**Kick-off: compact cab tractor with self-levelling front loader**

A rental firm wants a small four-wheel-drive tractor with a one-seat enclosed cab, a front loader and a rear hitch. Its customers are landscapers, smallholders and councils. Many have never driven one, and it will live outdoors in mud and be hosed down between hires. We plan 300 a year.

**Work**
- Engine 26 kW, electrics 12 V.
- Bucket load 400 kg. The bucket's pivot must reach at least 2.1 m, in no more than 5 s from the bottom.
- The bucket must stay within 10° of level through the lift without the driver correcting it.
- The rear hitch lifts 500 kg at the link ends.
- Working speeds from 3.5 km/h or slower at rated engine speed. Road speed at least 25 km/h, but never above 30 km/h.
- All wheels stay on the ground with one front wheel 150 mm higher than the other.

**Limits**
- No wider than 2.0 m over everything, for yard gates. No higher than 2.6 m with the loader down.
- No more than 2,200 kg with fluids and without implements, for the firm's trailers.
- Braking of at least 3.55 m/s² at the greatest permitted mass, as the EU rule asks up to 30 km/h.
- The cab must pass the tractor roll-over test.

**Must fit**
- Power take-off: ISO 500 type 1, 35 mm, six splines, 540 rpm.
- Rear implements: ISO 730 category 1, lower points 683 mm apart.
- Hydraulic attachments: half-inch ISO 7241-A couplers.
- The bucket must come off in the yard with hand tools.

**Our shop**
We build farm machinery by cutting, welding and machining. The press brake folds 1,250 mm at most, and the mill takes work up to about 400 mm long.

**Design reasoning**

**What the loads say**

With a 75 kg driver I plan on 2,065 kg, its centre of mass about 0.94 m ahead of the rear axle. A full bucket sits 3.4 m ahead. The centre then moves to (2,065 × 0.944 + 400 × 3.4) / 2,465 = 1.34 m, on a 1.75 m wheelbase. Only 23% of the weight stays on the rear wheels. This governs the brakes, the front axle and the ballast.

A 300 kg counterweight 1.05 m behind the axle restores the rear share to 38%. Built in, it would take the tractor from 1,990 to 2,290 kg, over the trailer limit. So it is an implement on the hitch, prescribed for driving with a full bucket. I set the greatest permitted mass at 2,800 kg.

**A backbone of castings**

A ladder frame would carry the loads, but the engine and gearbox housings are stiff already. I bolt them in line as the chassis. From the engine flange to the back of the axle housing is 1,248 mm, too long for the mill in one piece. It becomes four sand castings in iron, the longest 390 mm, which suits 300 a year. The gearbox shafts run in two 25 mm steel plates, each with its bearing seats bored in one set-up. The axle tubes are ductile iron, because they take the wheels' bending.

**Gears rather than a hydrostat**

A hydrostatic drive is easier for beginners, but at about 80% efficiency it would turn some 5 kW of the 26 into heat. I choose sliding gears with a shuttle reverser. The gears change only at a standstill, and the rental firm has yet to say if that suits first-time drivers. Four speeds alone span 2.75:1, so the slowest would be 10.3 km/h. Two ranges make eight:

- Top: 25/35 × 44/9 × 54/11 = 17.1:1, or 28.4 km/h at 2,350 rpm on a 0.55 m tyre.
- Bottom: 167:1, or 2.9 km/h.

Shafts are 42CrMo4 and gears 16MnCr5, case-hardened. First low could send 17.5 kN m to the wheels, so grip sets the limit. With 500 kg on the hitch the rear axle carries about 1,700 kg. At a grip of 0.8 that is 3.7 kN m a wheel, or 115 MPa of shear in the axle shaft's 54.5 mm outer neck. The wheel's weight and pull, 10.7 kN at 175 mm, add 118 MPa of bending, which makes about 230 MPa combined. Fatigue at the neck's fillets is still to be worked out.

**Stopping on wheels that carry the weight**

Brakes on the rear wheels alone lose. With a full bucket and no counterweight, rear grip gives only 1.3 m/s². Four separate brakes would add two units in the steered hubs. Instead, two 600 N m wet discs act on the differential shafts, and braking engages the front drive.

That drive has a dog clutch which a spring engages and a solenoid holds out. Both pedals together, key off or a broken lead let it in. If all the braking goes forward, the force is 1,200 × 9/44 × 16.3 / 0.38 = 10.5 kN. With 100 kg added for turning parts, 10.5 / 2.9 = 3.6 m/s². A 12 mm spring bolt latches the pedals for the road.

**A front axle that rocks about its own shaft**

The axle rocks 9° each way about the line of the propeller shaft, so that shaft needs no universal joints. Over the 1,200 mm track, 9° is 188 mm. Bevel pairs at the wheels let the hubs sit 77 mm below the axle, on 760 mm tyres. With a full bucket the front tyres can take 5.6 kN m. That is 640 N m in each half shaft, or 185 MPa of shear in its 26 mm neck. The 24 mm kingpin shafts in the bought wheel ends would see about 320 MPa, so their supplier must confirm that load.

The steering cylinder, 48 bore with a 28 rod through both ends, gives 11.9 kN at 10 MPa.

**Keeping the bucket level**

Slave cylinders could level the bucket, but they drift as seals wear. A bar linkage cannot. The levelling link starts 105 mm above and 40 mm behind the boom pivot. It holds a rocker at the knee whose arm nearly repeats that offset, 91 and 42 mm. The tilt cylinder hangs from the rocker, so the bucket follows without oil moving. I estimate 6° of drift over the lift.

**Lift, tilt and hitch forces**

Two lift cylinders of 50 bore give 31.4 kN each at 16 MPa. Their lever is shortest at full height, 172 mm, which makes 10.8 kN m. The load needs 400 × 9.81 × 1.59 = 6.2 kN m. The loader's own 280 kg or so, even if all of it hung at the load's distance, needs 4.4. A 40 bore gives 6.9 kN m, and the 0.7 left over is less than the bucket alone needs. Filling both through the 345 mm stroke takes 1.35 litres, or 2.9 s from a 12 cm³ pump at 2,350 rpm.

In the carry position the tilt cylinders roll the bucket back with 40.2 × 264/180 × 0.122 = 7.2 kN m. The load needs 1.2.

The hitch cylinder lifts about 7 kN at the link ends, at the bottom, middle and top of its travel. That takes a 63 bore, since a 50 would give 4.5 kN, short of the 4.9 needed.

**Loader steelwork**

Arms, links and carrier are S355, laser-cut and welded. Each arm is a box 60 mm wide with 5 mm walls. Bosses are bored in line after welding, then take self-lubricating bronze bushes, because hirers forget grease. The cylinders' rod eyes still need it. A lift cylinder puts 32 MPa of shear on its 25 mm pin. Bending governs: 31.4 × (92/4 − 80/8) = 408 N m, or 266 MPa, against a yield of about 750 for quenched and tempered 42CrMo4.

The bucket is 1,500 mm wide, just more than the tyres' 1,480, so it clears the tractor's own path. The brake cannot fold that length, so the 4 mm shell is two halves of 744 mm, welded and tied by one full-width C45 edge with a hardened lip. It hooks over a 34 mm tube and is held by two lock pins.

The loader's mounts take eight M16 bolts a side, through the support rails into the engine block.

**A cab that stays on**

The door and rear pillars, 50 × 60 × 4 tube, stand on a base frame of 80 × 40 × 5 S355. Rubber mounts with bonded studs would let go of the cab if the rubber tore. Each of the four mounts therefore has an M12 bolt right through it, with a steel-backed rebound ring under the bearer.

The roof and bonnet top are vacuum-formed 3 mm ASA, which needs only simple moulds at this volume. The fuel tank is rotationally moulded HDPE.

**Bought parts, hoses and wiring**

Engine, bevel sets, reverser, brakes, steered wheel ends, cylinders, valve, seat and glass are bought.

The loader valve hangs under the floor, which keeps working-circuit hoses out of the cab. Four steel pipes run along the inner face of the right arm, away from gateposts, and their hoses bend about the boom pivot. The looms to the engine bay pass through one grommet in the bulkhead. Clutch and seat switches bar the starter.

**Assembly and service**

Build starts at the rear axle. Then come the gearbox, take-off, engine, front support and axle. The hitch follows. The cab is trimmed aside and lowered on whole, then doors, bonnet, loader and wheels go on.

The bonnet opens 45°. Changing the dry clutch means parting the tractor at the engine flange and freeing the cab's front mounts. That is a real cost in a rental fleet, and the price of the backbone layout.

**Check against the brief**

- Engine 26 kW, 12 V: met.
- 400 kg to full height: met by calculation. The pivot reaches 2.41 m, in 2.9 s before losses.
- Level within 10°: estimated 6°, to be tested.
- Hitch 500 kg: met, about 7 kN less the links' weight. With a full bucket as well, 500 kg would exceed the permitted mass.
- Speeds: met at rated engine speed, 2.9 to 28.4 km/h. Never above 30 km/h isn't shown: the governor's no-load speed must be set below 2,480 rpm, only 5.5% above rated, and the engine's supplier must confirm that.
- Uneven ground: met, 188 mm.
- Width: met, 1.75 m over the mirrors and about 1.8 m at full steering lock.
- Height: met, 2.36 m.
- Mass: estimated 1,990 kg, to be weighed.
- Braking: 3.6 m/s² calculated against 3.55, with the turning parts guessed, which doesn't settle it. The margin is thin, so it must be tested. Brakes above 600 N m must be chosen first.
- Roll-over: to be tested before sale. The frame's strength isn't shown yet. The pillars' bending and the pull on the M12 mount bolts must first be worked out for the test's loads.
- Take-off, hitch and coupler standards: met in their interface sizes. The take-off turns at 540 rpm when the engine runs at 2,237 rpm.
- Bucket off with hand tools: met, but slowly. The lock pins have nuts, and their round heads must be gripped. The heads need flats for a spanner.
- Mud and hosing down: not shown. The fuse box, switches and lamps need a sealing class, then a hose test.

Other weak spots:

- The carrier is lighter than ISO 23206 and does not take attachments made to it.
- The stabilisers must be pinned before an implement is carried, or the raised links can brush the tyres at full sway. This stays open: their 36 mm of travel each way must be cut until the links clear.
- The hitch has no position or draft control.
- Steering effort at full lock with a full bucket is still to be tested.
- With a full bucket each front tyre carries about 860 kg even with the counterweight on, and 950 kg without it. The tyre supplier must confirm a ply rating for that.

design.py (build123d, millimetres) builds the pieces and their assembly, and ends with product, the parts list, where each made piece names the folder of its shop programs. Its other words: bodies: what moves as one, the first standing still; joins: how the copies of a body hold; joints: a tree, each at 0 in the pose drawn; stops: copies that meet at the end of a range; loops: pins that close a linkage; couples: gears, screws, belts and cables; rolls: how it runs on the floor; cables: drawn only; order: each copy with the way it comes from, and how far; show: about six seconds of the product at work; along: threaded on before the wire is fixed; bends: pressed aside as the other moves; carries: the load of its use; yearly: how many are made in a year; spec: the ratings, loads, sizes and flows of such a product; drives: what moves each axis; tools: tool points with their payload. Part 1 of 7:

FILE: design.py
"""Compact four-wheel-drive cab tractor with a self-levelling front loader. x: the driver's left, y: rearward from the rear axle, z: up."""
import functools
import re
from cmath import phase, rect
from contextlib import contextmanager
from math import acos, asin, atan2, cos, degrees, dist, pi, radians, sin, tan

from build123d import *


# ---------------------------------------------------------------- sizes
# Outlines are corners (u, v) or (u, v, radius). Turned pieces are steps (diameter, length).
X, Y, Z = Vector(1, 0, 0), Vector(0, 1, 0), Vector(0, 0, 1)
SIDES = (1, -1)
CUT = Mode.SUBTRACT
PITCH = {3: 0.5, 6: 1, 8: 1.25, 10: 1.5, 12: 1.75, 16: 2, 20: 2.5, 30: 1.5, 33: 2}
CLEAR = {3: 3.4, 6: 6.6, 8: 9, 10: 11, 12: 13.5, 16: 17.5, 20: 22}
HEXAGON = {6: (10, 4), 8: (13, 5.3), 12: (18, 7.5), 16: (24, 10), 20: (30, 12.5)}
RIVET_NUT = {6: 9, 8: 11}
LEAD_IN, DOWEL_D, DOWEL_DEPTH, BOND, BUSH_GRIP = 0.8, 10, 13, 0.1, 0.06
EDGE_BREAK = 0.3  # on the cut edges of sheet, plate and open tube

# Wheels
WHEELBASE, TRACK = 1750, 1200
REAR_R, REAR_W, REAR_BEAD, REAR_RIM_W, REAR_LUGS = 550, 280, 307, 264, 20  # 11.2-24 on a W9 x 24 rim
FRONT_R, FRONT_W, FRONT_BEAD, FRONT_RIM_W, FRONT_LUGS = 380, 200, 203, 175, 16  # 6.50-16 on a 5.50F x 16 rim
RIM_T, DISC_T, WELL_DEPTH, PILOT_D, WHEEL_PCD, HUB_D, HUB_T = 3, 8, 24, 90, 150, 190, 18
REAR_HUB_X, REAR_DISH, FRONT_DISH, BEAD_GRIP = 520, 70, 2, 0.7
VALVE_HOLE, REAR_VALVE, FRONT_VALVE = 16, 195, 72  # for a TR218A stem, from the inner edge of the rim

# Transmission. Shaft centres are (x, z).
INPUT, COUNTER, OUTPUT, DROP, PTO = (0, 658), (72, 604), (0, REAR_R), (0, 460), (0, 568)
SMALL_SPLINE, MID_SPLINE, MAIN_SPLINE, SIDE_SPLINE, AXLE_SPLINE = (1, 22), (1, 26), (1.5, 20), (2, 19), (2, 30)  # module, teeth
AXLE_HALF, AXLE_FRONT, AXLE_REAR, AXLE_WALL, AXLE_RIB = 147, -250, 140, 22, (34, 48)  # housings are split to suit the mill
PLATE_T, CASE_L, SHUTTLE_L, BELL_L = 25, 294, 294, 220
GEAR_REAR = AXLE_FRONT - PLATE_T
GEAR_FRONT = GEAR_REAR - CASE_L
SHUTTLE_Y = GEAR_FRONT - PLATE_T
BELL_Y = SHUTTLE_Y - SHUTTLE_L
ENGINE_Y = BELL_Y - BELL_L
TOOLING_D, SUNK_D, SUNK_DEPTH = 6.6, 13, 8  # holes by which castings are screwed to the mill's table
AXLE_RIB_HOLES, AXLE_END_HOLES = [(y, z) for y in (-195, -125, -55, 15, 85) for z in (-112, 112)], [(x, z) for x in (-88, 88) for z in (-72, 40, 116)]
CASE_EAR_HOLES, CASE_RIB_HOLES = [(x, z) for x in (-106, 178) for z in (553, 593)], [(u, z) for u in (-39, -22, 22, 39) for z in (-103, 103)]
CASE_ROOM, CASE_WALL, CAST_DRAFT, NIPPLE_SEAT, NIPPLE_L = (-78, 150, 400, 746), 10, 1.5, 13, 45
CASE_BOLTS = [(x, z) for x in (-62, 66, 132) for z in (390, 756)]
CASE_DOWELS = [(0, 390), (0, 756)]
PLATE_BOLTS = [(x, z) for x in (-55, 125) for z in (447, 653)]
PLATE_DOWELS = [(-60, 482), (125, 550)]
CARRIER_BOLTS = [(x, z) for x in (-62, 62) for z in (520, 562)]
SLEEVE_D, SLEEVE_SEAT, CARRIER_GAP, PINION_SLEEVE = 18, 4, 2, 18
OIL_WAY_D, OIL_WAYS = 24, [(66, 445), (50, 485)]  # gearbox and rear axle share one sump
SHUTTLE_BOLTS = [(r * cos(radians(a)), r * sin(radians(a))) for r, a in ((91, 25), (80, 110), (91, 225), (91, 297))]  # their heads lie inside the gasket land
SHUTTLE_DOWELS, REVERSER_BOLTS, REVERSER_CABLE_Y = [(-91, 0), (91, 0)], [(-45, 8), (45, 8)], -670
BELL_BOLTS = [(128 * cos(radians(a)), 128 * sin(radians(a))) for a in range(30, 390, 60)]
BELL_DOWELS = [(-128, 0), (128, 0)]
ENGINE_BOLTS, ENGINE_DOWELS = [(x, z) for x in (-122, 122) for z in (-122, 122)], [(-132, 88), (132, -88)]
GEAR_M, GEAR_B, NECK_D, NECK_L, SPIGOT_L, SHIFT = 3, 18, 38, 12, 6, 20
CLIP_T, CLIP_D, CLIP_GROOVE = 1.5, 31.3, 1.6  # DIN 471 for a 33 shaft
PROFILE_SHIFT = {11: 0.4, 14: 0.3, 17: 0.5, 24: 0.3, 43: -0.5, 54: -0.4, 58: -0.3, 66: -0.3}
COUNTER_GEARS = {66: 23, 41: 93, 30: 112.5, 35: 182.5, 17: 252.5}  # teeth: distance behind the front bearing plate
FIRST_M, FIRST_PAIR, LOW_PAIR = 2, (24, 66), (43, 17)  # first gear has finer teeth, which leave 1.2 tooth depths of rim over the spline
DROP_TEETH, DROP_AT = 30, 58
# Sliding pairs: shaft, (teeth, mate) in front, (teeth, mate) behind, shift as drawn, x of the rail
CLUSTERS = {"first-second": (INPUT, FIRST_PAIR, (19, 41), 0, 40), "third-fourth": (INPUT, (30, 30), (25, 35), SHIFT, 0), "range": (OUTPUT, (25, 35), LOW_PAIR, 2 * SHIFT, -54)}
RAIL_D, RAIL_L, RAIL_Z, RAIL_PAST, FORK_T, FINGER_L, FINGER_T = 16, 402, 725, 6, 10, 66, 5
RAIL_SEAL_D, RAIL_SEAL_L = 26, 7
CASE_TOP = CASE_ROOM[3] + CASE_WALL
ABUTMENT, ABUTMENT_X, ABUTMENT_T, ABUTMENT_BOLTS = [(-365, 803), (-365, CASE_TOP, 12), (-290, CASE_TOP)], (-66, 50), 6, [(33, -335), (33, -303)]
DROP_CLIPS = (DROP_AT - CLIP_T, DROP_AT + GEAR_B)
INPUT_CLIPS, OUTPUT_CLIPS = (21.5, 111, 200.5), (*DROP_CLIPS, 181, 270.5)
COUNTER_CLIPS = sorted({s + k for s in COUNTER_GEARS.values() for k in (-CLIP_T, GEAR_B)})
SEAT_25, SEAT_30, SEAT_35, SEAT_45, SEAT_65 = 25.012, 30.012, 35.012, 45.012, 65.018  # bearing seats, ISO 286 m5
BORE_52, BORE_62, BORE_72, END_FLOAT = 52.01, 62.01, 72.01, 0.3  # the outer rings of ball bearings slide in, ISO 286 H7
CUP_55, CUP_72, CUP_75, CUP_100 = 54.98, 71.98, 74.98, 99.97  # those of roller bearings are pressed in, ISO 286 N7
JOURNAL, NOSE, TAIL = [(SEAT_25, 15)], [(28, 28), (23, 12), (SEAT_30, 27)], [(SEAT_30, 17), (23, 12), (28, 28)]
COLLAR = [(36, 4), (26, 14)]  # the shoulder for a 6206, and room for the hob
DRIVE_SHAFT = [(24, 28), (19, 12), (25, 298), (19, 12), (24, 28), (19, 2.7), (14.98, 12.3)]  # its last shoulder stops on the pilot bearing
HALF_SHAFT = [(33, 28), (26, 14), (34, 294), (26, 14), (33, 28)]
COUPLING_D, COUPLING_L, QUILL_AF, QUILL_BORE, QUILL_SEAT = 40, 40, 15, 19, 30
REVERSER_SPLIT, FRONT_CLUTCH, FRONT_CLUTCH_BOLTS = 52, [(44, 94), (23, 12), (28, 28)], [(-52, 0), (52, 0)]
FRONT_FORK_AT, SOLENOID_D, SOLENOID_X, SOLENOID_PLUG = 60, 44, -110, 14  # the front-drive clutch's fork, ahead of the gearbox, and its solenoid
FINAL_M, FINAL_PINION, FINAL_WHEEL, CROWN_RATIO = 4, 11, 54, 44 / 9
HOB_PAST = 0.5  # the gaps of a pinion that is cut on its shaft run on through the fillet of its neck
DIFF_Y = -FINAL_M * (FINAL_PINION + FINAL_WHEEL) / 2
FINAL_SHAFT, FINAL_X = [(42, 44), (32.5, 18), (55.2, 56), (42, 7), (SEAT_35, 34), (26, 14), (33, 28)], 22
AXLE_SHAFT, AXLE_SHAFT_X = [(64, 44), (54.5, 17), (SEAT_65, 23), (73, 232), (SEAT_65, 23), (54.5, 18), (64, 84)], 86
TUBE_L, TUBE_FLANGE, TUBE_PAD, TUBE_BORE = 290, 20, 33, 90
TUBE_BOLTS = [(y, z) for y in (-205, -95, 15, 100) for z in (-136, 136)]
TUBE_DOWELS, BRAKE_BOLTS = [(-239, 0), (129, 0)], [(0, -78), (0, 78)]
REAR_HUB, HUB_BORE = [(80, 16), (95, 61), (HUB_D, HUB_T), (PILOT_D - 0.4, 8)], 66
PTO_M, PTO_PINION, PTO_WHEEL, PTO_ROOM, PTO_COVER_L, PTO_FLANGE = 2.5, 14, 58, 42, 72, 20
PTO_PINION_SHAFT, PTO_PINION_Y = [(24, 36), (19, 12), (SEAT_25, 15), (30, 6), (41.5, 30), (30, 6), (SEAT_25, 15)], 77
PTO_SHAFT = [(SEAT_25, 15), (33, 3.4), (CLIP_D, CLIP_GROOVE), (33, 23), (26, 14), (SEAT_35, 42), (26, 14), (34.8, 76)]  # ISO 500 type 1
PTO_RIB, PTO_CORE, PTO_GROOVE = 8.6, 13.4, (29.4, 6.8, 38)  # ISO 500-3 type 1: root 28.1; the locking groove's diameter, radius and distance from the end
PTO_CAP_BOLTS, SHIELD, SHIELD_Y, SHIELD_T = [(-52, 0), (52, 0)], (285, 180), (214, 356), 3  # ISO 500-1 type 1 master shield
PTO_CLUTCH, PTO_CLUTCH_Y, PTO_CLUTCH_BOLTS = [(36, 154)], -39, AXLE_RIB_HOLES[-3::2]
AXLE_FILLER, AXLE_NIPPLES, CASE_DRAIN, FRONT_DRAIN, FRONT_FILLER = (95, -200), [(-85, -207), (-112, -178)], (33, -540), (45, -30), (72, 0)
PTO_BOLTS, PTO_DOWELS = [(x, z) for x in (-110, 110) for z in (-60, 85)], [(-110, 10), (110, 10)]

# Front support and axle
RAIL_X, RAIL_T, RAIL_LOW, RAIL_TOP, DECK_T, BOLSTER_T = 150, 12, 595, 738, 8, 15
RAIL_OUTLINE = [(-2050, 680, 10), (-1915, RAIL_LOW, 10), (-1140, RAIL_LOW, 10), (-935, 680, 10), (-935, 780, 6), (-1045, 780, 6), (-1090, RAIL_TOP, 10), (-2050, RAIL_TOP, 6)]
RAIL_DOUBLER = [(-1128, 591, 6), (-927, 675, 18), (-927, 788, 14), (-1048, 788, 14), (-1093, 746, 10), (-1128, 746, 6)]  # it stands out beyond the rail's tail for a fillet weld all round
RAIL_BOLTS, MOUNT_BOLTS = [(-1620, 640), (-1620, 710)], [(y, z) for y in (-1555, -1400, -1205, -1160) for z in (630, 710)]
PIVOT_Y, PIVOT_T, PIVOT_HALF, PIVOT_BOLT, ROCK, ROCK_STOP_X = 135.5, 40, 55, 34, 9, (140, 178)
FRONT_CASE, FRONT_TUBE_HALF, FRONT_TUBE_L = (90, 110, 95), (79, 51), 290  # half sizes of the case and of the tube
FRONT_TUBE_BOLTS, FRONT_TUBE_DOWELS = [(y, z) for y in (-92, 92) for z in (-76, 76)], [(0, -83), (0, 83)]
END_BOLTS = [(y, z) for y in (-58, 58) for z in (-28, 28)]
TRUNNION, TRUNNION_BORE, TRUNNION_Y = [(70.05, 38), (84, 5), (69.9, 42)], [(CUP_55, 17), (49, 31), (CUP_55, 37)], 72
FRONT_PINION = [(SEAT_30, 64), (30, 10), (28, 14), (28, 34)]  # seat, M30 x 1.5, seal land, spline
KINGPIN_X, KINGPIN_LEAN, PORTAL, FRONT_HUB_X, STEERED, LOCK = 455, 7.5, DROP[1] - FRONT_R - 3.4, 140, 34, 45
FRONT_RATIOS = (37 / 10, 19 / 14, 39 / 12)
STEERING_ARM, STEERING_RAM, RAM_HALF, STUD_H, RAM_LUGS = (-5, 135, -65), (145, -95), 240, 30, [(-69, -50), (69, -50)]

# Hitch: ISO 730 category 1
ROCKSHAFT, ROCKSHAFT_D, LIFT_ARM_X, LIFT_ARM_L, CRANK_L, HITCH_RAM_Y, HITCH_SWING = (170, 860), 60, 192.5, 280, 90, -150, 31
LINK_PIVOT, LINK_L, LINK_PIN, LINK_RISE, LINK_X, LINK_T, LINK_W = (150, 345), 720, 320, 12, 112, 15, 80
LINK_PROFILE = [(-40, -7.5), (95, -7.5, 45), (245, 98, 30), (405, 98, 45), (555, 239.5, 30), (760, 239.5)]  # its balls and the lift rod's pin lie in one line
HITCH_BOLTS, DRAWBAR_BOLTS = ([(s * x, y) for s in SIDES for y in (-60, 80)] for x in (100, 62))
HITCH_T, HITCH_BASE_T, TOWER_X, TOP_LINK = 12, 25, 211, (300, 765)
BALL_D, BALL_W, BALL_BORE, SOCKET_D, HITCH_PIN_D, TOP_BALL_W = 44, 35, 22.4, 56, 22, 44
STAY_X, STAY_L, STAY_TRAVEL, DRAWBAR_EYE = 384, 630, 36, 664  # the links sway 100 each way; the eye lies 350 behind the take-off stub, ISO 6489-3

# Loader. Pin centres are (y, z) as drawn.
ARM_X, ARM_W, ARM_T, FORK_GAP, LUG_T, PIN_D, BOSS_D, BOSS_L, BUSH_D = 450, 60, 5, 82, 10, 25, 50, 80, 32
UPRIGHT_W, LEVEL_TUBE_END = 80, 19
BOOM_PIN, LEVEL_PIN, LIFT_FOOT, LIFT_HEAD = (-1480, 1260), (-1440, 1365), (-1590, 1020), (-2265, 1248)
ROCKER_PIN, ROCKER_TAIL, ROCKER_TOP, ROCKER_TIE = (-2290, 1435), (-2248, 1526), (-2342, 1595), (-2312, 1532)
TILT_PIN, GUIDE_PIN, BUCKET_PIN, CARRIER_PIN = (-3030, 1055), (-2985, 755), (-3100, 660), (-3175, 780)
POST_SEAT, POST_LOCK, MOUNT_BEAM = (-1410, 985), (-1464, 1131), (-1290, 660)
BOOM_RANGE, TILT_RANGE, LIFT_RANGE = (-20, 62), (-50, 190), (-90, 255)  # the bucket rolls back 35 degrees on the ground, and dumps 45 or more at every height
ARM_TOP, ARM_BOTTOM, ARM_END_R = (-2300, 1394, 75), (-2262, 1222, -75), 45  # centres and radii of the knee's curves
CHEEK_T, CHEEK = 6, [(-2420, 1365, 10), (-2345, 1275, 10), (-2275, 1195, 35), (-2130, 1300, 10), (-2130, 1385, 10), (-2380, 1392, 10)]
CROSS_MEMBER, CROSS_SIZE = (-2725, 1005), 80
PIPE_D, PIPE_ROWS, PIPE_STAND, PIPE_RUN, CROSS_PIPE_L = 12, (33, 13, -13, -33), 16, [(-1800, 1305), (-2320, 1352, 75), (-2540, 1157)], 440
HOSE_D, HOSE_PITCH, CLIP_H = 14, 16, 28
CROSS_ROWS, CROSS_PIPE_Z, CROSS_CLIP_X, UNION_L, TEE_AT, TEE_L = (16, -16), 1015, (-85, 140), 26, 14, 34
COUPLER_X, COUPLER_FOOT, COUPLER_BRACKET = (30, 98), -2742, [(0, 0), (0, 30, 11), (-55, 85)]
BUCKET_W, BUCKET_T, BUCKET_SIDE_T = 1500, 4, 6
BUCKET_SHELL = [(-3620, 630), (-3300, 556, 14), (-3208, 624, 14), (-3243, 952, 14), (-3300, 952, 14), (-3336, 919)]
BUCKET_SIDE = [(-3665, 640.4), (-3296, 555), (-3202, 621, 12), (-3238, 960, 12), (-3303, 960, 12), (-3342, 921, 12), (-3520, 728, 200)]
EDGE_W, EDGE_T, EDGE_LAP, EDGE_LAND, EDGE_BEVEL = 150, 10, 55, 4, 35
EAR, EAR_Y, EAR_T = [(422, 952), (535, 952), (602, 1097, 22), (490, 1097, 22)], -3261, 8
GUSSET_D, GUSSET_H = 40, 100
CARRIER_TUBE, CARRIER_TUBE_D, CARRIER_HALF, LOCK_PIN, CARRIER_BAR, HOOK_T = (-3212, 1018), 34, 545, (-3165, 600), (-3180, 690), 15
HOOK_X = ARM_X + FORK_GAP / 2 + LUG_T + 1 + HOOK_T / 2

# Cab
FLOOR_Z, FLOOR_T, CAB_FRONT, SEAT_Z, FENDER_Z, FENDER_T, COWL_Z, EAVES_Z, WALL_X, CAB_LEAN = 815, 4, -1090, 1030, 1182, 3, 1360, 2270, 430, 2.4
FLOOR_TOP, FENDER_TOP, SEAT_TOP = FLOOR_Z + FLOOR_T, FENDER_Z + FENDER_T, SEAT_Z + FLOOR_T
A_FOOT, A_KNEE, A_HEAD, A_SIZE = (515, -1060, FLOOR_TOP), (492.3, -1060, COWL_Z), (461, -960, EAVES_Z), 60
B_X, B_Y, C_Y, B_SECTION, RAIL_SECTION = 562, -245, 350, (50, 60, 4), (40, 60, 3)
FENDER, FENDER_X, FLARE_X = [(-650, FLOOR_TOP), (-540, 1035, 400), (-300, FENDER_Z, 80), (480, FENDER_Z, 200), (630, 1000)], 640, 705
SEAT_DECK = [(-340, FLOOR_TOP), (-340, SEAT_Z, 6), (380, SEAT_Z, 10), (380, FENDER_TOP)]
BASE_SECTION, DECK_HALF, PAD_T = (80, 40, 5), WALL_X - FENDER_T, 15  # the roll-over frame under the door and rear pillars
CAB_MOUNTS, MOUNT_H = [(390, -985, FLOOR_Z), (DECK_HALF - BASE_SECTION[0] / 2, 25, SEAT_Z - BASE_SECTION[1])], 40
MOUNT_D, MOUNT_HOLE, MOUNT_CORE, REBOUND_H, REBOUND_WASHER = 64, 25, 18, 16, 4  # bolted through, so that the cab stays on in a roll-over
ROOF, ROOF_H, SHELL_T = [(-530, -1035, 70), (530, -1035, 70), (595, -300, 600), (585, 440, 70), (-585, 440, 70), (-595, -300, 600)], 66, 3
LAMP_NOTCH = (166, 35, 25)  # width, height, corner
HINGE, DOOR_YAW, DOOR_OPEN, DOOR_SWING, HINGE_HEIGHTS = (605, -262, 1400), 4, 60, 80, (657, -33)
DOOR_TUBE, SEAL_T, GLASS_T, JAMB_T, WEATHERSTRIP = 20, 3, 5, 2, (16, 18)
DOOR = [(38, -148, 60), (252, -300, 400), (396, -475, 400), (458, -620, 60), (790, -620, 60), (790, 40, 400), (635, 836, 60), (38, 836, 60)]
DOOR_RAIL = [(150, -20), (190, -20), (295, 26), (437, -24), (600, 14), (670, 10)]
STRUT_V, STRUT_DOOR, STRUT_CAB, STRUT_BARREL, STRUT_ROD, STRUT_EYE = -92, (74, 44), (98, 190), 138, 132, 16
STRUT_LUG = STRUT_EYE / 2 + 3
LATCH_V, HANDLE_U, LATCH_BOLTS, STRIKER_X, STRIKER_L = -110, 730, [(700, -135), (700, -85)], 500, 45
GRAB_X, GRAB_Y, GRAB_D, GRAB_HEIGHTS, GRAB_ENDS = 607, -1125, 20, (2045, 1680), (2090, 1500)
MIRROR_X, MIRROR_Z, SIDE_LAMP_X, SIDE_LAMP_Z, ROOF_LAMP = 812, 1970, 652, 1700, (296, -1012)
COLUMN, COLUMN_TILT, COLUMN_L, COLUMN_W, COLUMN_T, COLUMN_BOLTS = (0, -950, 1087), 30, 460, 140, 8, [(-54, 0), (54, 0)]
SEAT_BOLTS, SEAT_Y = [(x, y) for x in (-150, 150) for y in (-310, -40)], -170
PEDALS, VALVE, GEAR_LEVERS, LEVER_PITCH, FOOT_BOLTS = [(x, -960) for x in (230, -190, -290)], (-324, -700), (315, -240), 50, [(0, -68), (0, 68)]
TREAD, TREAD_AT, TREAD_TILT, TREAD_WEB = (76, 56, 12), (25, 190), 40, 3.5
SPRING_BOLT_BLOCK, SPRING_BOLT_SEAT, SPRING_BOLT_SCREWS = (68, 20, 30), (15, 2), [(-22, 0), (22, 0)]  # its seat lies ahead of the tread's middle, sunk into the underside
SPRING_BOLT_D, SPRING_BOLT_Z, SPRING_BOLT_COLLAR, SPRING_BOLT_TRAVEL, SPRING_BOLT_GRIP = 12, 20, (16, 6), 26, 18
CONSOLES = {(315, -78): ("parking brake", "front drive", "shuttle"), (-315, -78): ("throttle", "take-off", "differential lock"), (-315, -240): ("hitch", "coupler")}
JOYSTICK, JOYSTICK_H, VALVE_BOLTS, VALVE_PITCH = (-345, -530), 250, [(-58, -30), (-58, 30), (58, 0)], 34
DASH, DASH_Z, BOARD, BOARD_AT, BOARD_GAP, PLUG_Y = (380, 146, 120), 1222, (100, 50), (-105, 0), 8, -17
DASH_POSTS, DASH_GAP = [(s * 105, -37) for s in SIDES], 1
BOARD_HOLES, LAMP_HOLES, GAUGE_AT, SWITCH_AT = [(x, y) for x in (-45, 45) for y in (-20, 20)], [(x, 14) for x in (-27, -9, 9, 27)], [(5, 10), (75, 10)], [(140, -22), (140, 22), (72, -34)]
HOSE_HOLE, STEERING_HOSE_Y, LOOM_HOLE, FUSE_BOX, FUSE_BOLTS = (-105, 1040), -977, (-20, 1192), (200, 1010), [(-22, 0), (22, 0)]
FLOOR_HOLES, DECK_HOLES = [(-315, -400), (315, -420), (-200, -800)], [(s * 305, 110) for s in SIDES]
HORN, REAR_LAMP, REAR_LAMP_BOLTS = (-215, 990), (290, 1150), [(-60, 0), (0, 0)]
ROOF_RISER, ROOF_HOLES, SUCTION_PORT, RETURN_PORT = (-395, -905), [(240, -1012), (-240, -1012), (-100, -1012), (-100, 400)], (-380, 450), (-440, 690)
CLEANER, CLEANER_BOLTS, STACK_BAND_Z = (538, -1185), [(-125, 30), (-125, 70)], 455
STACK_BOLT, STACK_EAR_W, STACK_EAR_T, STACK_LUG_T = (-32, 73), 24, 3, 8  # the upper band stays the stack to the front post
TANK, TANK_AT, TANK_WALL, STRAP_Y = (200, 400, 430), (285, -680), 5, (-790, -570)

# Bonnet
NOSE_Y, NOSE_R, BONNET_REAR, SKIRT_Z, BONNET_Z, SKIRT_T = -1950, 265, -1125, 746, 1075, 1.5
BONNET_CROWN, BONNET_CAMBER, BONNET_EDGE = [(-1000, 1331), (-1720, 1255), (-2300, 1155)], 650, 90
BONNET_HINGE, BONNET_ARM_X, BONNET_SWING, BONNET_STRUT = (-1135, 1275), 130, 45, [(-1115, 1130), (-1275, 1215)]
LAMP_ANGLE, LAMP_Z, GRILLE_ANGLE, CLEAT_Y, CLEAT_Z, CLEAT_T = 33, 1008, 64, (-1160, -1660), 785, 8
CATCH, CATCH_BOLTS, CATCH_X, BONNET_STRIKER = (-1890, 1045), [(-32, 0), (32, 0)], 249, [(12, 18), (8, 9), (12, 6)]
SLOT_H, SLOT_PITCH, INTAKE_ROWS, INTAKE_H, BAFFLE_T = 11, 15, (-245, -155, -65), 84, 4
BONNET_HOOP = [(245, -1930), (245, -1200, 60), (-245, -1200, 60), (-245, -1930)]
RADIATOR_Y, RADIATOR_BOLTS, BATTERY_Y, BATTERY = -1820, [(-222, 0), (222, 0)], -1985, (330, 175, 215)
BATTERY_BOLTS, INTAKE_HOLE = [(-195, 0), (195, 0)], (-1184, 930)

S235, S355, DC01, CRMO, GEAR_STEEL, IRON = "mild steel S235", "structural steel S355", "steel DC01", "alloy steel 42CrMo4", "case-hardening steel 16MnCr5", "cast iron"
BLUE, RED, GREY, SLATE, BLACK, SILVER = "#1f3cc0 paint", "#b3202a paint", "#4b5057 paint", "#5d6876 paint", "#18191b paint", "#7d8187 paint"
ZINC, OILED, RUBBER, PLASTIC = "zinc steel", "steel", "black rubber", "black plastic"


# ---------------------------------------------------------------- sketches
def route(points, radii, closed=False):
    """A wire through corners in space, each rounded by its radius."""
    points, runs = [Vector(p) for p in points], []
    for k, (p, r) in enumerate(zip(points, radii)):
        if not r:
            runs.append((p, None, p))
            continue
        back, on = (points[k - 1] - p).normalized(), (points[(k + 1) % len(points)] - p).normalized()
        half = acos(back.dot(on)) / 2
        runs.append((p + back * (r / tan(half)), p + (back + on).normalized() * (r / sin(half) - r), p + on * (r / tan(half))))
    edges = []
    for k, (a, middle, b) in enumerate(runs):
        if middle is not None:
            edges.append(Edge.make_three_point_arc(a, middle, b))
        if (closed or k + 1 < len(runs)) and (runs[(k + 1) % len(runs)][0] - b).length > 1e-6:
            edges.append(Edge.make_line(b, runs[(k + 1) % len(runs)][0]))
    return Wire(edges)


def radius_of(corner):
    return corner[2] if len(corner) > 2 else 0


def about(origin, points):
    """The points as measured from origin."""
    return [(p[0] - origin[0], p[1] - origin[1], *p[2:]) for p in points]


def around(centre, points):
    """Points that are measured from centre."""
    return about((-centre[0], -centre[1]), points)


def outline(corners):
    return Face(route([c[:2] for c in corners], [radius_of(c) for c in corners], True))


def oblong(u0, u1, v0, v1, r=0):
    return [(u0, v0, r), (u1, v0, r), (u1, v1, r), (u0, v1, r)]


def symmetric(half):
    """A whole outline from its +u half."""
    return [*half, *((-c[0], *c[1:]) for c in half[::-1])]


def beside(corners, gap, closed=False):
    """The corners of a line that runs gap to the left."""
    points, out = [complex(*c[:2]) for c in corners], []
    for k, p in enumerate(points):
        a, b = p - points[k - 1], points[(k + 1) % len(points)] - p
        if not closed:
            a, b = (b, b) if k == 0 else (a, a) if k == len(points) - 1 else (a, b)
        turn, r = phase(b / a), radius_of(corners[k])
        q = p + rect(gap / cos(turn / 2), phase(a) + turn / 2 + pi / 2)
        out.append((q.real, q.imag, r and r - (gap if turn > 0 else -gap)))
    return out


def band(corners, t):
    """The section of a sheet that lies to the left of a line."""
    return outline([*corners, *beside(corners, t)[::-1]])


def tangent(a, b):
    """The ends of the straight from circle a to circle b, (u, v, radius), in an anticlockwise outline; a hollow has a negative radius."""
    p, q = complex(*a[:2]), complex(*b[:2])
    normal = rect(1, phase(q - p) - acos((a[2] - b[2]) / abs(q - p)))
    return p + normal * a[2], q + normal * b[2]


def hull(circles):
    """An outline that runs anticlockwise round circles."""
    lines, edges = [tangent(a, b) for a, b in zip(circles, [*circles[1:], circles[0]])], []
    for k, (u, v, r) in enumerate(circles):
        centre, start, (end, onward) = complex(u, v), lines[k - 1][1], lines[k]
        turn = phase((end - centre) / (start - centre)) % (2 * pi) - (2 * pi if r < 0 else 0)
        arc = (start, centre + (start - centre) * rect(1, turn / 2), end)
        edges += [Edge.make_three_point_arc(*((p.real, p.imag) for p in arc)), Edge.make_line((end.real, end.imag), (onward.real, onward.imag))]
    return Face(Wire(edges))


def disc(d, u=0, v=0):
    return Face(Wire([Edge.make_circle(d / 2, Plane((u, v, 0)))]))


def ring_of(n, d, start=0):
    return [(d / 2 * cos(radians(start + 360 * k / n)), d / 2 * sin(radians(start + 360 * k / n))) for k in range(n)]


def hexagon(across):
    return outline(ring_of(6, across / cos(pi / 6)))


def teeth(m, n, shift=0, backlash=0.2, addendum=1, dedendum=1.25):
    """Involute teeth of 20 degrees, the first on +u."""
    pitch, edges = m * n / 2, []
    base, tip, root = pitch * cos(radians(20)), pitch + m * (addendum + shift), pitch - m * (dedendum - shift)
    involute = lambda r: tan(acos(min(base / r, 1))) - acos(min(base / r, 1))
    half = lambda r: (m * (pi / 2 + 2 * shift * tan(radians(20))) - backlash) / (2 * pitch) + involute(pitch) - involute(r)
    point = lambda r, k, flank: (r * cos(2 * pi * k / n + flank * half(r)), r * sin(2 * pi * k / n + flank * half(r)))
    foot = base if base > root + 0.3 * m and m > 2 else root
    radii = [foot + (tip - foot) * f for f in ((0, 0.15, 0.4, 0.7, 1) if m > 2 else (0, 0.55, 1))]
    curve = lambda points: Edge.make_spline([Vector(p) for p in points]) if m > 2 else Edge.make_three_point_arc(*points)
    for k in range(n):
        edges += [curve([point(r, k, -1) for r in radii]), Edge.make_line(point(tip, k, -1), point(tip, k, 1)), curve([point(r, k, 1) for r in radii[::-1]])]
        gap = [point(foot, k, 1), *([point(root, k, 1.04), point(root, k + 1, -1.04)] if foot > root else []), point(foot, k + 1, -1)]
        edges += [Edge.make_line(a, b) for a, b in zip(gap, gap[1:])]
    return Face(Wire(edges))


def spline_hole(spline, clock=0):
    return teeth(*spline, backlash=-0.05, addendum=1.15, dedendum=0.8).rotate(Axis.Z, clock)


def mesh_angle(centre, n, mate, mate_n):
    """Where the first tooth of a gear points if that of its mate points along +u."""
    toward = degrees(atan2(centre[1] - mate[1], centre[0] - mate[0]))
    return toward + 180 + (toward * mate_n + 180) / n


def contour(steps, start=0, inside=False):
    """(radius, z) along turned steps, with a lead-in on each corner that is open to an end."""
    way, z, out = -1 if inside else 1, start, []
    sizes, lead_in = [way * d for d, _ in steps], lambda rise: LEAD_IN if rise > 1.4 else max(rise, 0)
    for k, (d, length) in enumerate(steps):
        before, after = (lead_in((sizes[k] - max(others, default=-1e3)) / 2) for others in (sizes[:k], sizes[k + 1:]))
        out += [(d / 2 - way * before, z), (d / 2, z + before), (d / 2, z + length - after), (d / 2 - way * after, z + length)]
        z += length
    return [p for k, p in enumerate(out) if k == 0 or dist(p, out[k - 1]) > 1e-6]


def span(steps, k):
    """From where to where step k reaches."""
    start = sum(length for _, length in steps[:k])
    return start, start + steps[k][1]


def fillets(steps, toothed):
    """{(diameter, z): radius} where a neck that gives a hob room meets a shoulder; at a spline it is as deep as the roots, and has none."""
    cores = [next((m * (n - 2.5) for m, n, first, last in toothed if first <= k <= last and m <= 2), d) for k, (d, _) in enumerate(steps)]
    necks = [k for k in range(1, len(steps) - 1) if toothed and steps[k][1] > 10 and steps[k][0] + 4 < min(steps[k - 1][0], steps[k + 1][0])]
    corners = {(steps[k][0], z): min(int((core - steps[k][0]) / 2 - 0.3), steps[k][1] // 4) for k in necks for core, z in zip(cores[k - 1:k + 2:2], span(steps, k))}
    return {corner: r for corner, r in corners.items() if r >= 2}


# ---------------------------------------------------------------- features of the piece being built
def pad(face, z0, z1, mode=Mode.ADD, on=Plane.XY):
    extrude(on.offset(z0).location * face, amount=z1 - z0, dir=on.z_dir, mode=mode)


def block(x0, x1, y0, y1, z0, z1, r=0, mode=Mode.ADD, on=Plane.XY):
    pad(outline(oblong(x0, x1, y0, y1, r)), z0, z1, mode, on)


def barrel(d, z0, z1, at=(0, 0), mode=Mode.ADD, on=Plane.XY):
    pad(disc(d, *at), z0, z1, mode, on)


def stick(d, a, b, mode=Mode.ADD):
    barrel(d, 0, (Vector(b) - Vector(a)).length, mode=mode, on=Plane(a, z_dir=Vector(b) - Vector(a)))


def holes(d, points, z0=-60, z1=60, on=Plane.XY):
    extrude([on.offset(z0).location * disc(d, *p) for p in points], amount=z1 - z0, dir=on.z_dir, mode=CUT)


def spin(corners, mode=Mode.ADD, on=Plane.XY):
    """Revolves an outline of (radius, z)."""
    revolve(on.location * Plane.XZ.location * outline(corners), Axis(on.origin, on.z_dir), mode=mode)


def blind(d, points, z, depth, on=Plane.XY, tapped=True):
    """Blind holes from the face at z, toward +z if depth is positive; the drill runs on past the tap or reamer."""
    way, core, past = (1 if depth > 0 else -1), (d - PITCH[d] if tapped else d - 0.2), (2.5 * PITCH[d] if tapped else 1)
    core, floor = round(core - 0.01, 1), z + depth + way * past
    section = outline([(0, z), (d / 2, z), (d / 2, z + depth), (core / 2, z + depth), (core / 2, floor), (0, floor + way * 0.3 * core)])
    hole = Solid.revolve(Plane.XZ.location * section, 360, Axis.Z)
    add([on.location * Pos(*p) * hole for p in points], mode=CUT)


def taper(lower, z0, upper, z1, mode=Mode.ADD):
    loft([Pos(0, 0, z0) * lower, Pos(0, 0, z1) * upper], ruled=True, mode=mode)


def cut_teeth(face, z0, z1):
    pad(Face(disc(face.bounding_box().size.X + 20).outer_wire(), [face.outer_wire()]), z0, z1, CUT)


def sector(r0, r1, a0, a1):
    """Part of a ring, its angles counted from -v."""
    at = lambda r, a: (r * sin(radians(a)), -r * cos(radians(a)))
    arcs = [Edge.make_three_point_arc(at(r, a0), at(r, (a0 + a1) / 2), at(r, a1)) for r in (r0, r1)]
    return Face(Wire([*arcs, *(Edge.make_line(at(r0, a), at(r1, a)) for a in (a0, a1))]))


# ---------------------------------------------------------------- families of pieces
def plate(face, t, *drilled, windows=()):
    """A flat piece about its middle plane; drilled: (diameter, points)."""
    with BuildPart() as part:
        pad(face, -t / 2, t / 2)
        for window in windows:
            pad(window, -t, t, CUT)
        for d, points in drilled:
            holes(d, points)
    return part.part


def turned(steps, bore=(), toothed=()):
    rounded = fillets(steps, toothed)
    with BuildPart() as part:
        spin([*((r, z, rounded.get((2 * r, z), 0)) for r, z in contour(steps)), *(contour(bore, inside=True)[::-1] or [(0, span(steps, -1)[1]), (0, 0)])])
    return part.part


def folded(corners, t, width, *drilled):
    """Sheet bent to a line, about its middle plane; drilled: (diameter, points (u, z), v of the leg)."""
    with BuildPart() as part:
        pad(band(corners, t), -width / 2, width / 2)
        for d, points, v in drilled:
            holes(d, points, -v - 2 * t, -v + 2 * t, Plane.XZ)
    return part.part


def cut_edges(sheet):
    """The edges round both skins of a sheet; a skin is the largest face that is left, with all that run on from it without a crease."""
    faces, sides, edges = sheet.faces().sort_by(SortBy.AREA), {}, []
    for face in faces:
        for edge in face.edges():
            sides.setdefault(edge, []).append(face)
    for _ in SIDES:
        skin = [faces[-1]]
        for face in skin:
            for edge, other in ((edge, other) for edge in face.edges() for other in sides[edge] if other not in skin):
                if face.normal_at(edge @ 0.5).dot(other.normal_at(edge @ 0.5)) > 0.99:
                    skin.append(other)
                else:
                    edges.append(edge)
        faces = [face for face in faces if face not in skin]
    return edges


def brushed(blank):
    """The last feature of a sheet, plate or tube that is too large for the tumbler: its cut edges are broken."""
    @functools.wraps(blank)
    def make():
        sheet = blank().solid()
        with BuildPart() as part:
            add(sheet.chamfer(EDGE_BREAK, None, cut_edges(sheet)), clean=False)
        return part.part
    make.blank = blank
    return make


def tube(d, wall, length):
    with BuildPart() as part:
        barrel(d, 0, length)
        if wall:
            barrel(d - 2 * wall, 0, length, mode=CUT)
    return part.part


def box_section(w, h, wall):
    corners = oblong(-w / 2, w / 2, -h / 2, h / 2, 2 * wall)
    return Face(outline(corners).outer_wire(), [outline(beside(corners, wall, True)).outer_wire()])


class Member:
    """Box tube from a to b, its first side toward across, its ends cut square to two directions."""

    def __init__(self, section, a, b, across, cut_a=None, cut_b=None):
        self.section, self.a, self.b = section, Vector(a), Vector(b)
        self.length, along = (self.b - self.a).length, (self.b - self.a).normalized()
        self.plane = Plane(self.a, across - along * across.dot(along), along)
        self.cuts = [self.plane.to_local_coords(self.a + (along if cut is None else cut)) for cut in (cut_a, cut_b)]

    def at_height(self, z):
        return self.a + (self.b - self.a) * ((z - self.a.Z) / (self.b.Z - self.a.Z))

    def solid(self, *drilled):
        """drilled: (diameter, a point on the skin, the way in), as they lie in the product."""
        with BuildPart() as part:
            pad(box_section(*self.section), -100, self.length + 100)
            split(bisect_by=Plane((0, 0, 0), z_dir=self.cuts[0] * self.cuts[0].Z), keep=Keep.TOP)
            split(bisect_by=Plane((0, 0, self.length), z_dir=self.cuts[1] * self.cuts[1].Z), keep=Keep.BOTTOM)
            for d, point, way in drilled:
                stick(d, self.plane.to_local_coords(point - way), self.plane.to_local_coords(point + way * 10), CUT)
        return part.part


def bent(section, wire, toward=None):
    with BuildPart() as part:
        sweep(place(wire @ 0, wire % 0, toward) * section, wire)
    return part.part


def flat_route(corners):
    return route([c[:2] for c in corners], [radius_of(c) for c in corners])


def round_route(points, r):
    return route(points, [0, *[r] * (len(points) - 2), 0])


def pipe_section(d, wall):
    return Face(disc(d).outer_wire(), [disc(d - 2 * wall).outer_wire()])


def gear_blank(m, n, width, hub=()):
    return [(m * (n + 2 + 2 * PROFILE_SHIFT.get(n, 0)), width), *hub]


def gear(m, n, width, spline, hub=(), clock=0, recess=False, hub_bore=0):
    """hub_bore: the hub is a spacer, bored clear of the neck of its shaft."""
    with BuildPart() as part:
        add(turned(gear_blank(m, n, width, hub)))
        cut_teeth(teeth(m, n, PROFILE_SHIFT.get(n, 0), addendum=1.05), 0, width)
        if recess:
            barrel(NECK_D, 0, SPIGOT_L, mode=CUT)
        if hub_bore:
            barrel(hub_bore, width, 200, mode=CUT)
        pad(spline_hole(spline, clock), 0, 200, CUT)
    return part.part


def cluster_gear(name, rear):
    """(module, teeth, width, spline, hub, clock, recess) of one half of a sliding pair; the front half's neck is pressed into the rear half."""
    centre, (n, mate) = CLUSTERS[name][0], CLUSTERS[name][1 + rear]
    return FIRST_M if n in FIRST_PAIR else GEAR_M, n, GEAR_B, MAIN_SPLINE, () if rear else ((NECK_D + 0.04, NECK_L + SPIGOT_L),), mesh_angle(centre, n, COUNTER, mate), bool(rear)


def shaft(steps, *toothed):
    """A turned shaft; toothed: (module, teeth, first step, last step)."""
    with BuildPart() as part:
        add(turned(steps, toothed=toothed))
        for m, n, first, last in toothed:
            cut_teeth(teeth(m, n, PROFILE_SHIFT.get(n, 0), 0.2 if m > 2 else 0.12, addendum=1.05), span(steps, first)[0] - HOB_PAST * (m > 2), span(steps, last)[1])
    return part.part


def gearbox_shaft(front, clips, rear):
    """Steps and teeth of a shaft that is splined between the plates, with grooves for its circlips; an end that carries torque has a collar."""
    lead, trail = ([] if end is JOURNAL else COLLAR for end in (front, rear))
    marks, body = [sum(run for _, run in lead), *(s + (CLIP_T + k) / 2 for s in clips for k in (-CLIP_GROOVE, CLIP_GROOVE)), CASE_L - sum(run for _, run in trail)], []
    for k, (a, b) in enumerate(zip(marks, marks[1:])):
        body.append((CLIP_D if k % 2 else 33, b - a))
    steps, first = [*front, *lead, *body, *trail[::-1], *rear], len(front + lead)
    return steps, (*MAIN_SPLINE, first, first + len(body) - 1), *((*MID_SPLINE, k, k) for k, (d, _) in enumerate(steps) if d == NOSE[0][0])


def pin_steps(grip, d=PIN_D):
    """Head, shank, relief and M20 end."""
    return [(36, 8), (d - 0.08, grip - 0.5), (16.4, 4), (20, 24)]


def hex_bolt(d, length):
    with BuildPart() as part:
        pad(hexagon(HEXAGON[d][0]), 0, HEXAGON[d][1])
        barrel(d, -length, 0)
    return part.part


def cap_screw(d, length, head, key):
    with BuildPart() as part:
        barrel(head, 0, d)
        barrel(d, -length, 0)
        pad(hexagon(key), d / 2, d, CUT)
    return part.part


def lock_nut(d, height, crown):
    with BuildPart() as part:
        pad(hexagon(HEXAGON[d][0]), 0, height)
        barrel(HEXAGON[d][0] - 2, height, crown)
        barrel(d, 0, crown, mode=CUT)
    return part.part


def ring(bore, outside, width):
    return tube(outside, (outside - bore) / 2, width)


def ram_barrel(bore, eye_w, neck, room, length, ports):
    """A cylinder's barrel along z from its eye, which lies along x; the piston runs within room."""
    with BuildPart() as part:
        barrel(54, -eye_w / 2, eye_w / 2, on=Plane.YZ)
        barrel(40, 0, neck)
        barrel(bore + 10, neck, length)
        for z, way in ports:
            stick(22, (0, 0, z), way * (bore / 2 + 22) + Z * z)
        barrel(bore, *room, mode=CUT)
        barrel(30.1, room[0], length, mode=CUT)
        holes(PIN_D + 0.1, [(0, 0)], on=Plane.YZ)
    return part.part


def ram_rod(bore, eye_w, length):
    """Eye, chromed rod and piston with its seal land."""
    with BuildPart() as part:
        barrel(52, -eye_w / 2, eye_w / 2, on=Plane.YZ)
        barrel(36, 0, 50)
        barrel(30, 0, length)
        barrel(bore - 0.1, length - 40, length)
        pad(hexagon(10), 25, 31, on=Plane.XZ)  # grease nipple and its cap
        barrel(8, 31, 40, on=Plane.XZ)
        holes(PIN_D + 0.1, [(0, 0)], on=Plane.YZ)
    return part.part


def pane_seal(corners, width=22):
    return plate(outline(corners), SEAL_T, windows=[outline([(u, v, 30) for u, v, _ in beside(corners, width, True)])])


# ---------------------------------------------------------------- the parts list
PIECES = {}


def title(make):
    return re.sub(r" m(\d)", r" M\1", make.__name__[5:].replace("_", " ").capitalize())


def made(material, finish, **more):
    def listed(make):
        PIECES[title(make)] = {"folder": make.__name__[5:], "material": material, "finish": finish, **more}
        return functools.cache(make)
    return listed


def bought(what, finish=ZINC, kg=None, **more):
    def listed(make):
        PIECES[title(make)] = {"bought": what, "finish": finish, **({"grams": round(kg * 1000)} if kg else {}), **more}
        return functools.cache(make)
    return listed


def threads(d, points, z0, z1, on=Plane.XY, male=False):
    return [{"male": male, "d": d, "pitch": PITCH[d], "from": on.from_local_coords((*p, z0)), "to": on.from_local_coords((*p, z1))} for p in points]


def place(point, z=Z, x=None):
    return Plane(origin=Vector(point), x_dir=x, z_dir=z).location


def side_view(x, point=(0, 0), toward=None):
    """The place of a piece drawn in (y, z); its u axis may point toward another point."""
    return place((x, *point), X, Y if toward is None else Vector(0, *about(point, [toward])[0]))

def front_view(y, point=(0, 0)):
    """The place of a piece drawn in (x, z); its z axis points forward."""
    return place((point[0], y, point[1]), -Y, X)


def rearward(y, point):
    return place((point[0], y, point[1]), Y, X)


def handed(s, where, flip="z"):
    """A place on the left (s = 1), or its twin on the right for a piece that is symmetric across its own axis flip."""
    if s > 0:
        return where
    plane, other = Plane(where), lambda v: Vector(-v.X, v.Y, v.Z)
    return place(other(plane.origin), other(plane.z_dir) * (-1 if "z" in flip else 1), other(plane.x_dir) * (-1 if "x" in flip else 1))


def point_of(where, *point):
    return (where * Pos(*point)).position


def solve(error, low, high):
    """The value between low and high at which error changes its sign."""
    for _ in range(40):
        middle = (low + high) / 2
        low, high = (middle, high) if error(middle) * error(low) > 0 else (low, middle)
    return low


# ---------------------------------------------------------------- wheels
def rim_profile(bead, width):
    """The inner skin of a drop-centre rim. It is spun, not rolled from a hoop."""
    seat, well, flange = bead - RIM_T, bead - RIM_T - WELL_DEPTH, bead + 19
    return [(flange - 14, 0), (flange, 0, 6), (flange, 14, 6), (seat, 17, 9), (seat, 44, 7), (well, 54, 9), (well, width - 48, 9), (seat, width - 38, 7), (seat, width - 12, 9), (flange, width - 7)]


def disc_profile(bead, dish):
    """The outer face of a wheel disc, from the pilot to the skirt in the rim's well."""
    skirt = bead - RIM_T - WELL_DEPTH - DISC_T - 0.15
    return [(PILOT_D / 2, 0), *([(110, 0, 20), (skirt - 40, dish, 26)] if dish > 10 else []), (skirt, dish if dish > 10 else 0, 12), (skirt, dish + 20)]


def spun(corners, t, *drilled):
    """A spun sheet, its cut edges rounded."""
    rounded = lambda skin: [(*skin[0][:2], EDGE_BREAK), *skin[1:-1], (*skin[-1][:2], EDGE_BREAK)]
    with BuildPart() as part:
        spin([*rounded(corners), *rounded(beside(corners, -t))[::-1]])
        for d, points in drilled:
            holes(d, points)
    return part.part


def wheel_rim(bead, width, valve):
    with BuildPart() as part:
        add(spun(rim_profile(bead, width), RIM_T))
        holes(VALVE_HOLE, [(0, valve)], 0, bead, Plane.YZ)
    return part.part


def tyre(r, width, bead, rim_w, lugs):
    """A hollow casing with two rows of curved, staggered lugs."""
    half, heel, lug = width / 2, rim_w / 2 - 19, width / 9 + 5
    crown, shoulder = r - lug, r - lug - 12
    wall = [(bead - BEAD_GRIP, heel - 7), (bead + 30, heel + 2), ((bead + shoulder) / 2, half + 2, 90), (shoulder, half - 8, 30)]
    casing = [*wall, (crown + 2, 0, 300), *((c[0], -c[1], *c[2:]) for c in wall[::-1])]
    inside = [(bead - BEAD_GRIP, heel - 22), *beside(casing, -14)[1:-1], (bead - BEAD_GRIP, 22 - heel)]
    stations = [(-0.08, 0, r, crown - 8), (0.45, 0.62, r - 0.9, crown - 12), (0.85, 0.9, r - 10, shoulder - 16), (1, 0.98, r - 20, shoulder - 40)]  # across, along, top, foot
    with BuildPart() as part:
        spin([*casing, *inside[::-1]])
        bars = []
        for s in SIDES:
            sections = [Pos(0, 0, s * across * half) * Rot(0, 0, -degrees(along * half / r)) * outline([(foot, -0.8 * lug), (top - 0.2, -0.42 * lug), (top - 0.2, 0.42 * lug), (foot, 0.8 * lug)]).outer_wire() for across, along, top, foot in stations]
            bar = Solid.make_loft(sections)
            bars += [Rot(0, 0, (k + (s > 0) / 2) * 360 / lugs) * bar for k in range(lugs)]
        add(bars)
    return part.part


@bought("tractor tyre 11.2-24 R-1", RUBBER, 40, material="rubber NR")
def make_rear_tyre():
    return tyre(REAR_R, REAR_W, REAR_BEAD, REAR_RIM_W, REAR_LUGS)


@bought("tractor tyre 6.50-16 R-1", RUBBER, 15, material="rubber NR")
def make_front_tyre():
    return tyre(FRONT_R, FRONT_W, FRONT_BEAD, FRONT_RIM_W, FRONT_LUGS)


@made(DC01, SILVER)
def make_rear_rim():
    return wheel_rim(REAR_BEAD, REAR_RIM_W, REAR_VALVE)


@made(DC01, SILVER)
def make_front_rim():
    return wheel_rim(FRONT_BEAD, FRONT_RIM_W, FRONT_VALVE)


@bought("air and water tyre valve TR218A with cap", RUBBER, 0.04, material="rubber EPDM")
def make_tyre_valve():
    with BuildPart() as part:
        spin([(0, -RIM_T - 3), (11, -RIM_T - 3), (11, -RIM_T), (VALVE_HOLE / 2, -RIM_T), (VALVE_HOLE / 2, 14), (4.5, 20), (4.5, 38), (0, 38)])
    return part.part


@made(S355, SILVER)
def make_rear_wheel_disc():
    return spun(disc_profile(REAR_BEAD, REAR_DISH), DISC_T, (CLEAR[16], ring_of(6, WHEEL_PCD)))


@made(S355, SILVER)
def make_front_wheel_disc():
    return spun(disc_profile(FRONT_BEAD, FRONT_DISH), DISC_T, (CLEAR[16], ring_of(6, WHEEL_PCD)))


# ---------------------------------------------------------------- loader
UPRIGHT_WAY = Vector(0, *about(MOUNT_BEAM, [POST_LOCK])[0]).normalized()
UPRIGHT = Member((UPRIGHT_W, 100, 8), Vector(ARM_X, *MOUNT_BEAM) - UPRIGHT_WAY * 55, Vector(ARM_X, *POST_LOCK) + UPRIGHT_WAY * 38, X)
BEAM = Member((90, 80, 8), (RAIL_X + 2 * RAIL_T, *MOUNT_BEAM), (ARM_X - UPRIGHT_W / 2, *MOUNT_BEAM), UPRIGHT_WAY)
ARM = about(BOOM_PIN, [(*BOOM_PIN, ARM_END_R - 5), ARM_TOP, (*BUCKET_PIN, ARM_END_R), ARM_BOTTOM])
BOOM_BOSSES = about(BOOM_PIN, [BOOM_PIN, ROCKER_PIN, GUIDE_PIN, BUCKET_PIN])
LIFT_L, TILT_L, LEVEL_L = dist(LIFT_HEAD, LIFT_FOOT), dist(ROCKER_TOP, TILT_PIN), dist(LEVEL_PIN, ROCKER_TAIL)
GUIDE_L, BUCKET_LINK_L = dist(GUIDE_PIN, TILT_PIN), dist(CARRIER_PIN, TILT_PIN)
GUIDE_TIE, TILT_PORTS, LIFT_PORTS = (212, -25), (660, 715), (110, 500)


@made(S355, BLACK)
@brushed
def make_mount_plate():
    return plate(outline(oblong(-288, 153, -62, 70, 15)), RAIL_T, (CLEAR[16], about(MOUNT_BEAM, MOUNT_BOLTS)))


@made(S355, BLACK)
def make_mount_beam():
    return BEAM.solid()


@made(S355, BLACK)
@brushed
def make_mount_upright():
    return UPRIGHT.solid(*((PIN_D, Vector(ARM_X + s * UPRIGHT_W / 2, *p), -X * s) for p in (POST_SEAT, POST_LOCK) for s in SIDES))


@made(S355, RED)
@brushed
def make_post_plate():
    edge = hull(about(BOOM_PIN, [(*LEVEL_PIN, 34), (*BOOM_PIN, 62), (*LIFT_FOOT, 38), (*POST_SEAT, 40), (-1420, 1200, 48)]))
    return plate(edge, LUG_T, (PIN_D, about(BOOM_PIN, [BOOM_PIN, LEVEL_PIN, LIFT_FOOT, POST_SEAT, POST_LOCK])))


@made(S355, RED)
def make_post_web():
    return plate(outline(oblong(-FORK_GAP / 2, FORK_GAP / 2, -50, 50)), LUG_T)


@made(S355, GREY)
@brushed
def make_arm_side():
    return plate(hull(ARM), ARM_T, (BOSS_D + 0.4, BOOM_BOSSES))


def arm_strip(first, knee, last):
    """The line of a strip that closes the arm between two end circles, 2 inside the side plates' edges."""
    (a, b), (c, d) = tangent(first, knee), tangent(knee, last)
    corner = b + (b - a) / abs(b - a) * abs(knee[2] * tan(phase((d - c) / (b - a)) / 2))
    return beside([(a.real, a.imag), (corner.real, corner.imag, abs(knee[2])), (d.real, d.imag)], 2)


TOP_STRIP, BOTTOM_STRIP = arm_strip(*ARM[:3]), arm_strip(*ARM[2:], ARM[0])


@made(S355, GREY)
def make_arm_top_strip():
    return folded(TOP_STRIP, ARM_T, ARM_W - 2 * ARM_T)


@made(S355, GREY)
def make_arm_bottom_strip():
    return folded(BOTTOM_STRIP, ARM_T, ARM_W - 2 * ARM_T)


@made(S355, GREY)
def make_knee_cheek():
    return plate(outline(about(LIFT_HEAD, CHEEK)), CHEEK_T, (PIN_D, [(0, 0)]))


@made(S355, GREY)
def make_pivot_boss():
    return turned([(BOSS_D, BOSS_L)], [(BUSH_D, BOSS_L)])


@bought("self-lubricating bronze bush 25 x 32 x 80", "bronze", material="phosphor bronze")
def make_pivot_bush():
    return ring(PIN_D + 0.04, BUSH_D + BUSH_GRIP, BOSS_L)  # bore D9 as sold, drawn as it is once pressed in


CROSS = Member((CROSS_SIZE, CROSS_SIZE, 5), (ARM_W / 2 - ARM_X, *CROSS_MEMBER), (ARM_X - ARM_W / 2, *CROSS_MEMBER), Y)
CROSS_FACES = [place((0, CROSS_MEMBER[0] - k * CROSS_SIZE / 2, CROSS_PIPE_Z), -Y * k, X) for k in SIDES]
CROSS_CLAMPS = [face * Pos(x, 0) for face in CROSS_FACES for x in CROSS_CLIP_X]
ARM_CLAMPS = [side_view(ARM_W / 2 - ARM_X, (a[0] + (b[0] - a[0]) * f, a[1] + (b[1] - a[1]) * f), b[:2]) for a, b, f in ((*PIPE_RUN[:2], 0.12), (*PIPE_RUN[:2], 0.55), (*PIPE_RUN[1:], 0.7))]


@made(S355, GREY)
def make_cross_member():
    return CROSS.solid(*((RIVET_NUT[8], at.position, -Plane(at).z_dir) for at in CROSS_CLAMPS))


@made(S355, GREY)
@brushed
def make_piped_arm_side():
    return plate(hull(ARM), ARM_T, (BOSS_D + 0.4, BOOM_BOSSES), (RIVET_NUT[8], about(BOOM_PIN, [(at.position.Y, at.position.Z) for at in ARM_CLAMPS])))


@made(S355, RED)
def make_rocker_plate():
    pins = about(ROCKER_PIN, [ROCKER_PIN, ROCKER_TAIL, ROCKER_TOP])
    return plate(hull([(*p, 32) for p in pins]), LUG_T, (PIN_D, pins), windows=[hull([(2, 42, 8), (4, 62, 8)])])


@made(S355, RED)
def make_link_tie():
    return tube(25, 4, FORK_GAP)


@made(S355, RED)
def make_guide_tie():
    return tube(14, 0, FORK_GAP)


@made(S355, RED)
def make_levelling_tube():
    with BuildPart() as part:  # coped to sit on its eyes
        add(tube(36, 5, LEVEL_L - 2 * LEVEL_TUBE_END))
        holes(BOSS_D, [(0, -LEVEL_TUBE_END), (0, LEVEL_L - LEVEL_TUBE_END)], on=Plane.YZ)
    return part.part


@made(S355, RED)
def make_levelling_eye():
    return turned([(BOSS_D, BOSS_L)], [(BUSH_D, BOSS_L)])


@made(S355, RED)
@brushed
def make_guide_link():
    return plate(hull([(0, 0, 30), (150, -38, 30), (GUIDE_L, 0, 30), (145, 195, -200)]), LUG_T, (PIN_D, [(0, 0), (GUIDE_L, 0)]), (14, [(85, -20)]))


@made(S355, BLACK)
@brushed
def make_bucket_link():
    return plate(hull([(0, 0, 34), (205, -20, 23), (BUCKET_LINK_L, 0, 27), (224, 73, -70)]), LUG_T, (BOSS_D + 0.4, [(0, 0)]), (PIN_D, [(BUCKET_LINK_L, 0)]))


def pin_thread(grip):
    return threads(20, [(0, 0)], *span(pin_steps(grip), 3)[::-1], male=True)


PIVOT_GRIP, RAM_GRIP, HITCH_GRIP, BALL_GRIP, LOCK_GRIP = FORK_GAP + 2 * LUG_T, ARM_W + 2 * CHEEK_T, BALL_W + 1 + 2 * HITCH_T, BALL_W + LINK_T, LUG_T + 1 + HOOK_T


@made(CRMO, ZINC, threads=pin_thread(PIVOT_GRIP))
def make_pivot_pin():
    return turned(pin_steps(PIVOT_GRIP))


@made(CRMO, ZINC, threads=pin_thread(RAM_GRIP))
def make_ram_pin():
    return turned(pin_steps(RAM_GRIP))


@made(CRMO, ZINC, threads=pin_thread(LOCK_GRIP))
def make_bucket_lock_pin():
    return turned(pin_steps(LOCK_GRIP))


@made(CRMO, ZINC, threads=pin_thread(PIVOT_GRIP) + threads(12, [(0, 0)], 0, 20))
def make_post_lock_pin():
    with BuildPart() as part:
        add(turned(pin_steps(PIVOT_GRIP)))
        blind(12, [(0, 0)], 0, 20)
    return part.part


@bought("cranked steel handle M12", kg=0.15, threads=threads(12, [(0, 0)], 0, -15, male=True))
def make_lock_handle():
    with BuildPart() as part:
        barrel(12, -15, 0)
        pad(hexagon(19), 0, 8)
        add(bent(disc(12), round_route([(0, 0, 8), (0, 0, 35), (25, 0, 125)], 25)))
    return part.part


LIFT_RAM, TILT_RAM = "hydraulic cylinder, bore 50, rod 30, stroke 345, 160 bar", "hydraulic cylinder, bore 50, rod 30, stroke 240, 160 bar"
LIFT_ROD_L, TILT_ROD_L = 510, 390  # each piston runs between its ports


@bought(LIFT_RAM, BLACK, 5.5)
def make_lift_barrel():
    piston = LIFT_L - LIFT_ROD_L
    return ram_barrel(50, ARM_W - 2, 65, (piston + LIFT_RANGE[0], piston + 40 + LIFT_RANGE[1]), 540, [(z, X) for z in LIFT_PORTS])


@bought(LIFT_RAM, "chrome", 3.8)
def make_lift_rod():
    return ram_rod(50, BOSS_L, LIFT_ROD_L)


@bought(TILT_RAM, GREY, 7, threads=threads(12, [(0, z) for z in TILT_PORTS], 47, 35, Plane.YZ))
def make_tilt_barrel():
    piston = TILT_L - TILT_ROD_L
    with BuildPart() as part:
        add(ram_barrel(50, BOSS_L, 20, (piston + TILT_RANGE[0], piston + 40 + TILT_RANGE[1]), 760, [(z, X) for z in TILT_PORTS]))
        add(bent(disc(12), round_route([(27, 0, 430), (40, 0, 430), (40, 0, TILT_PORTS[0] - 7)], 10)))
        pad(pipe_section(54, 6), 757, 760, CUT)  # seam of the gland
        holes(12, [(0, z) for z in TILT_PORTS], 34, 47, Plane.YZ)
    return part.part


@bought(TILT_RAM, "chrome", 3)
def make_tilt_rod():
    return ram_rod(50, 42, TILT_ROD_L)
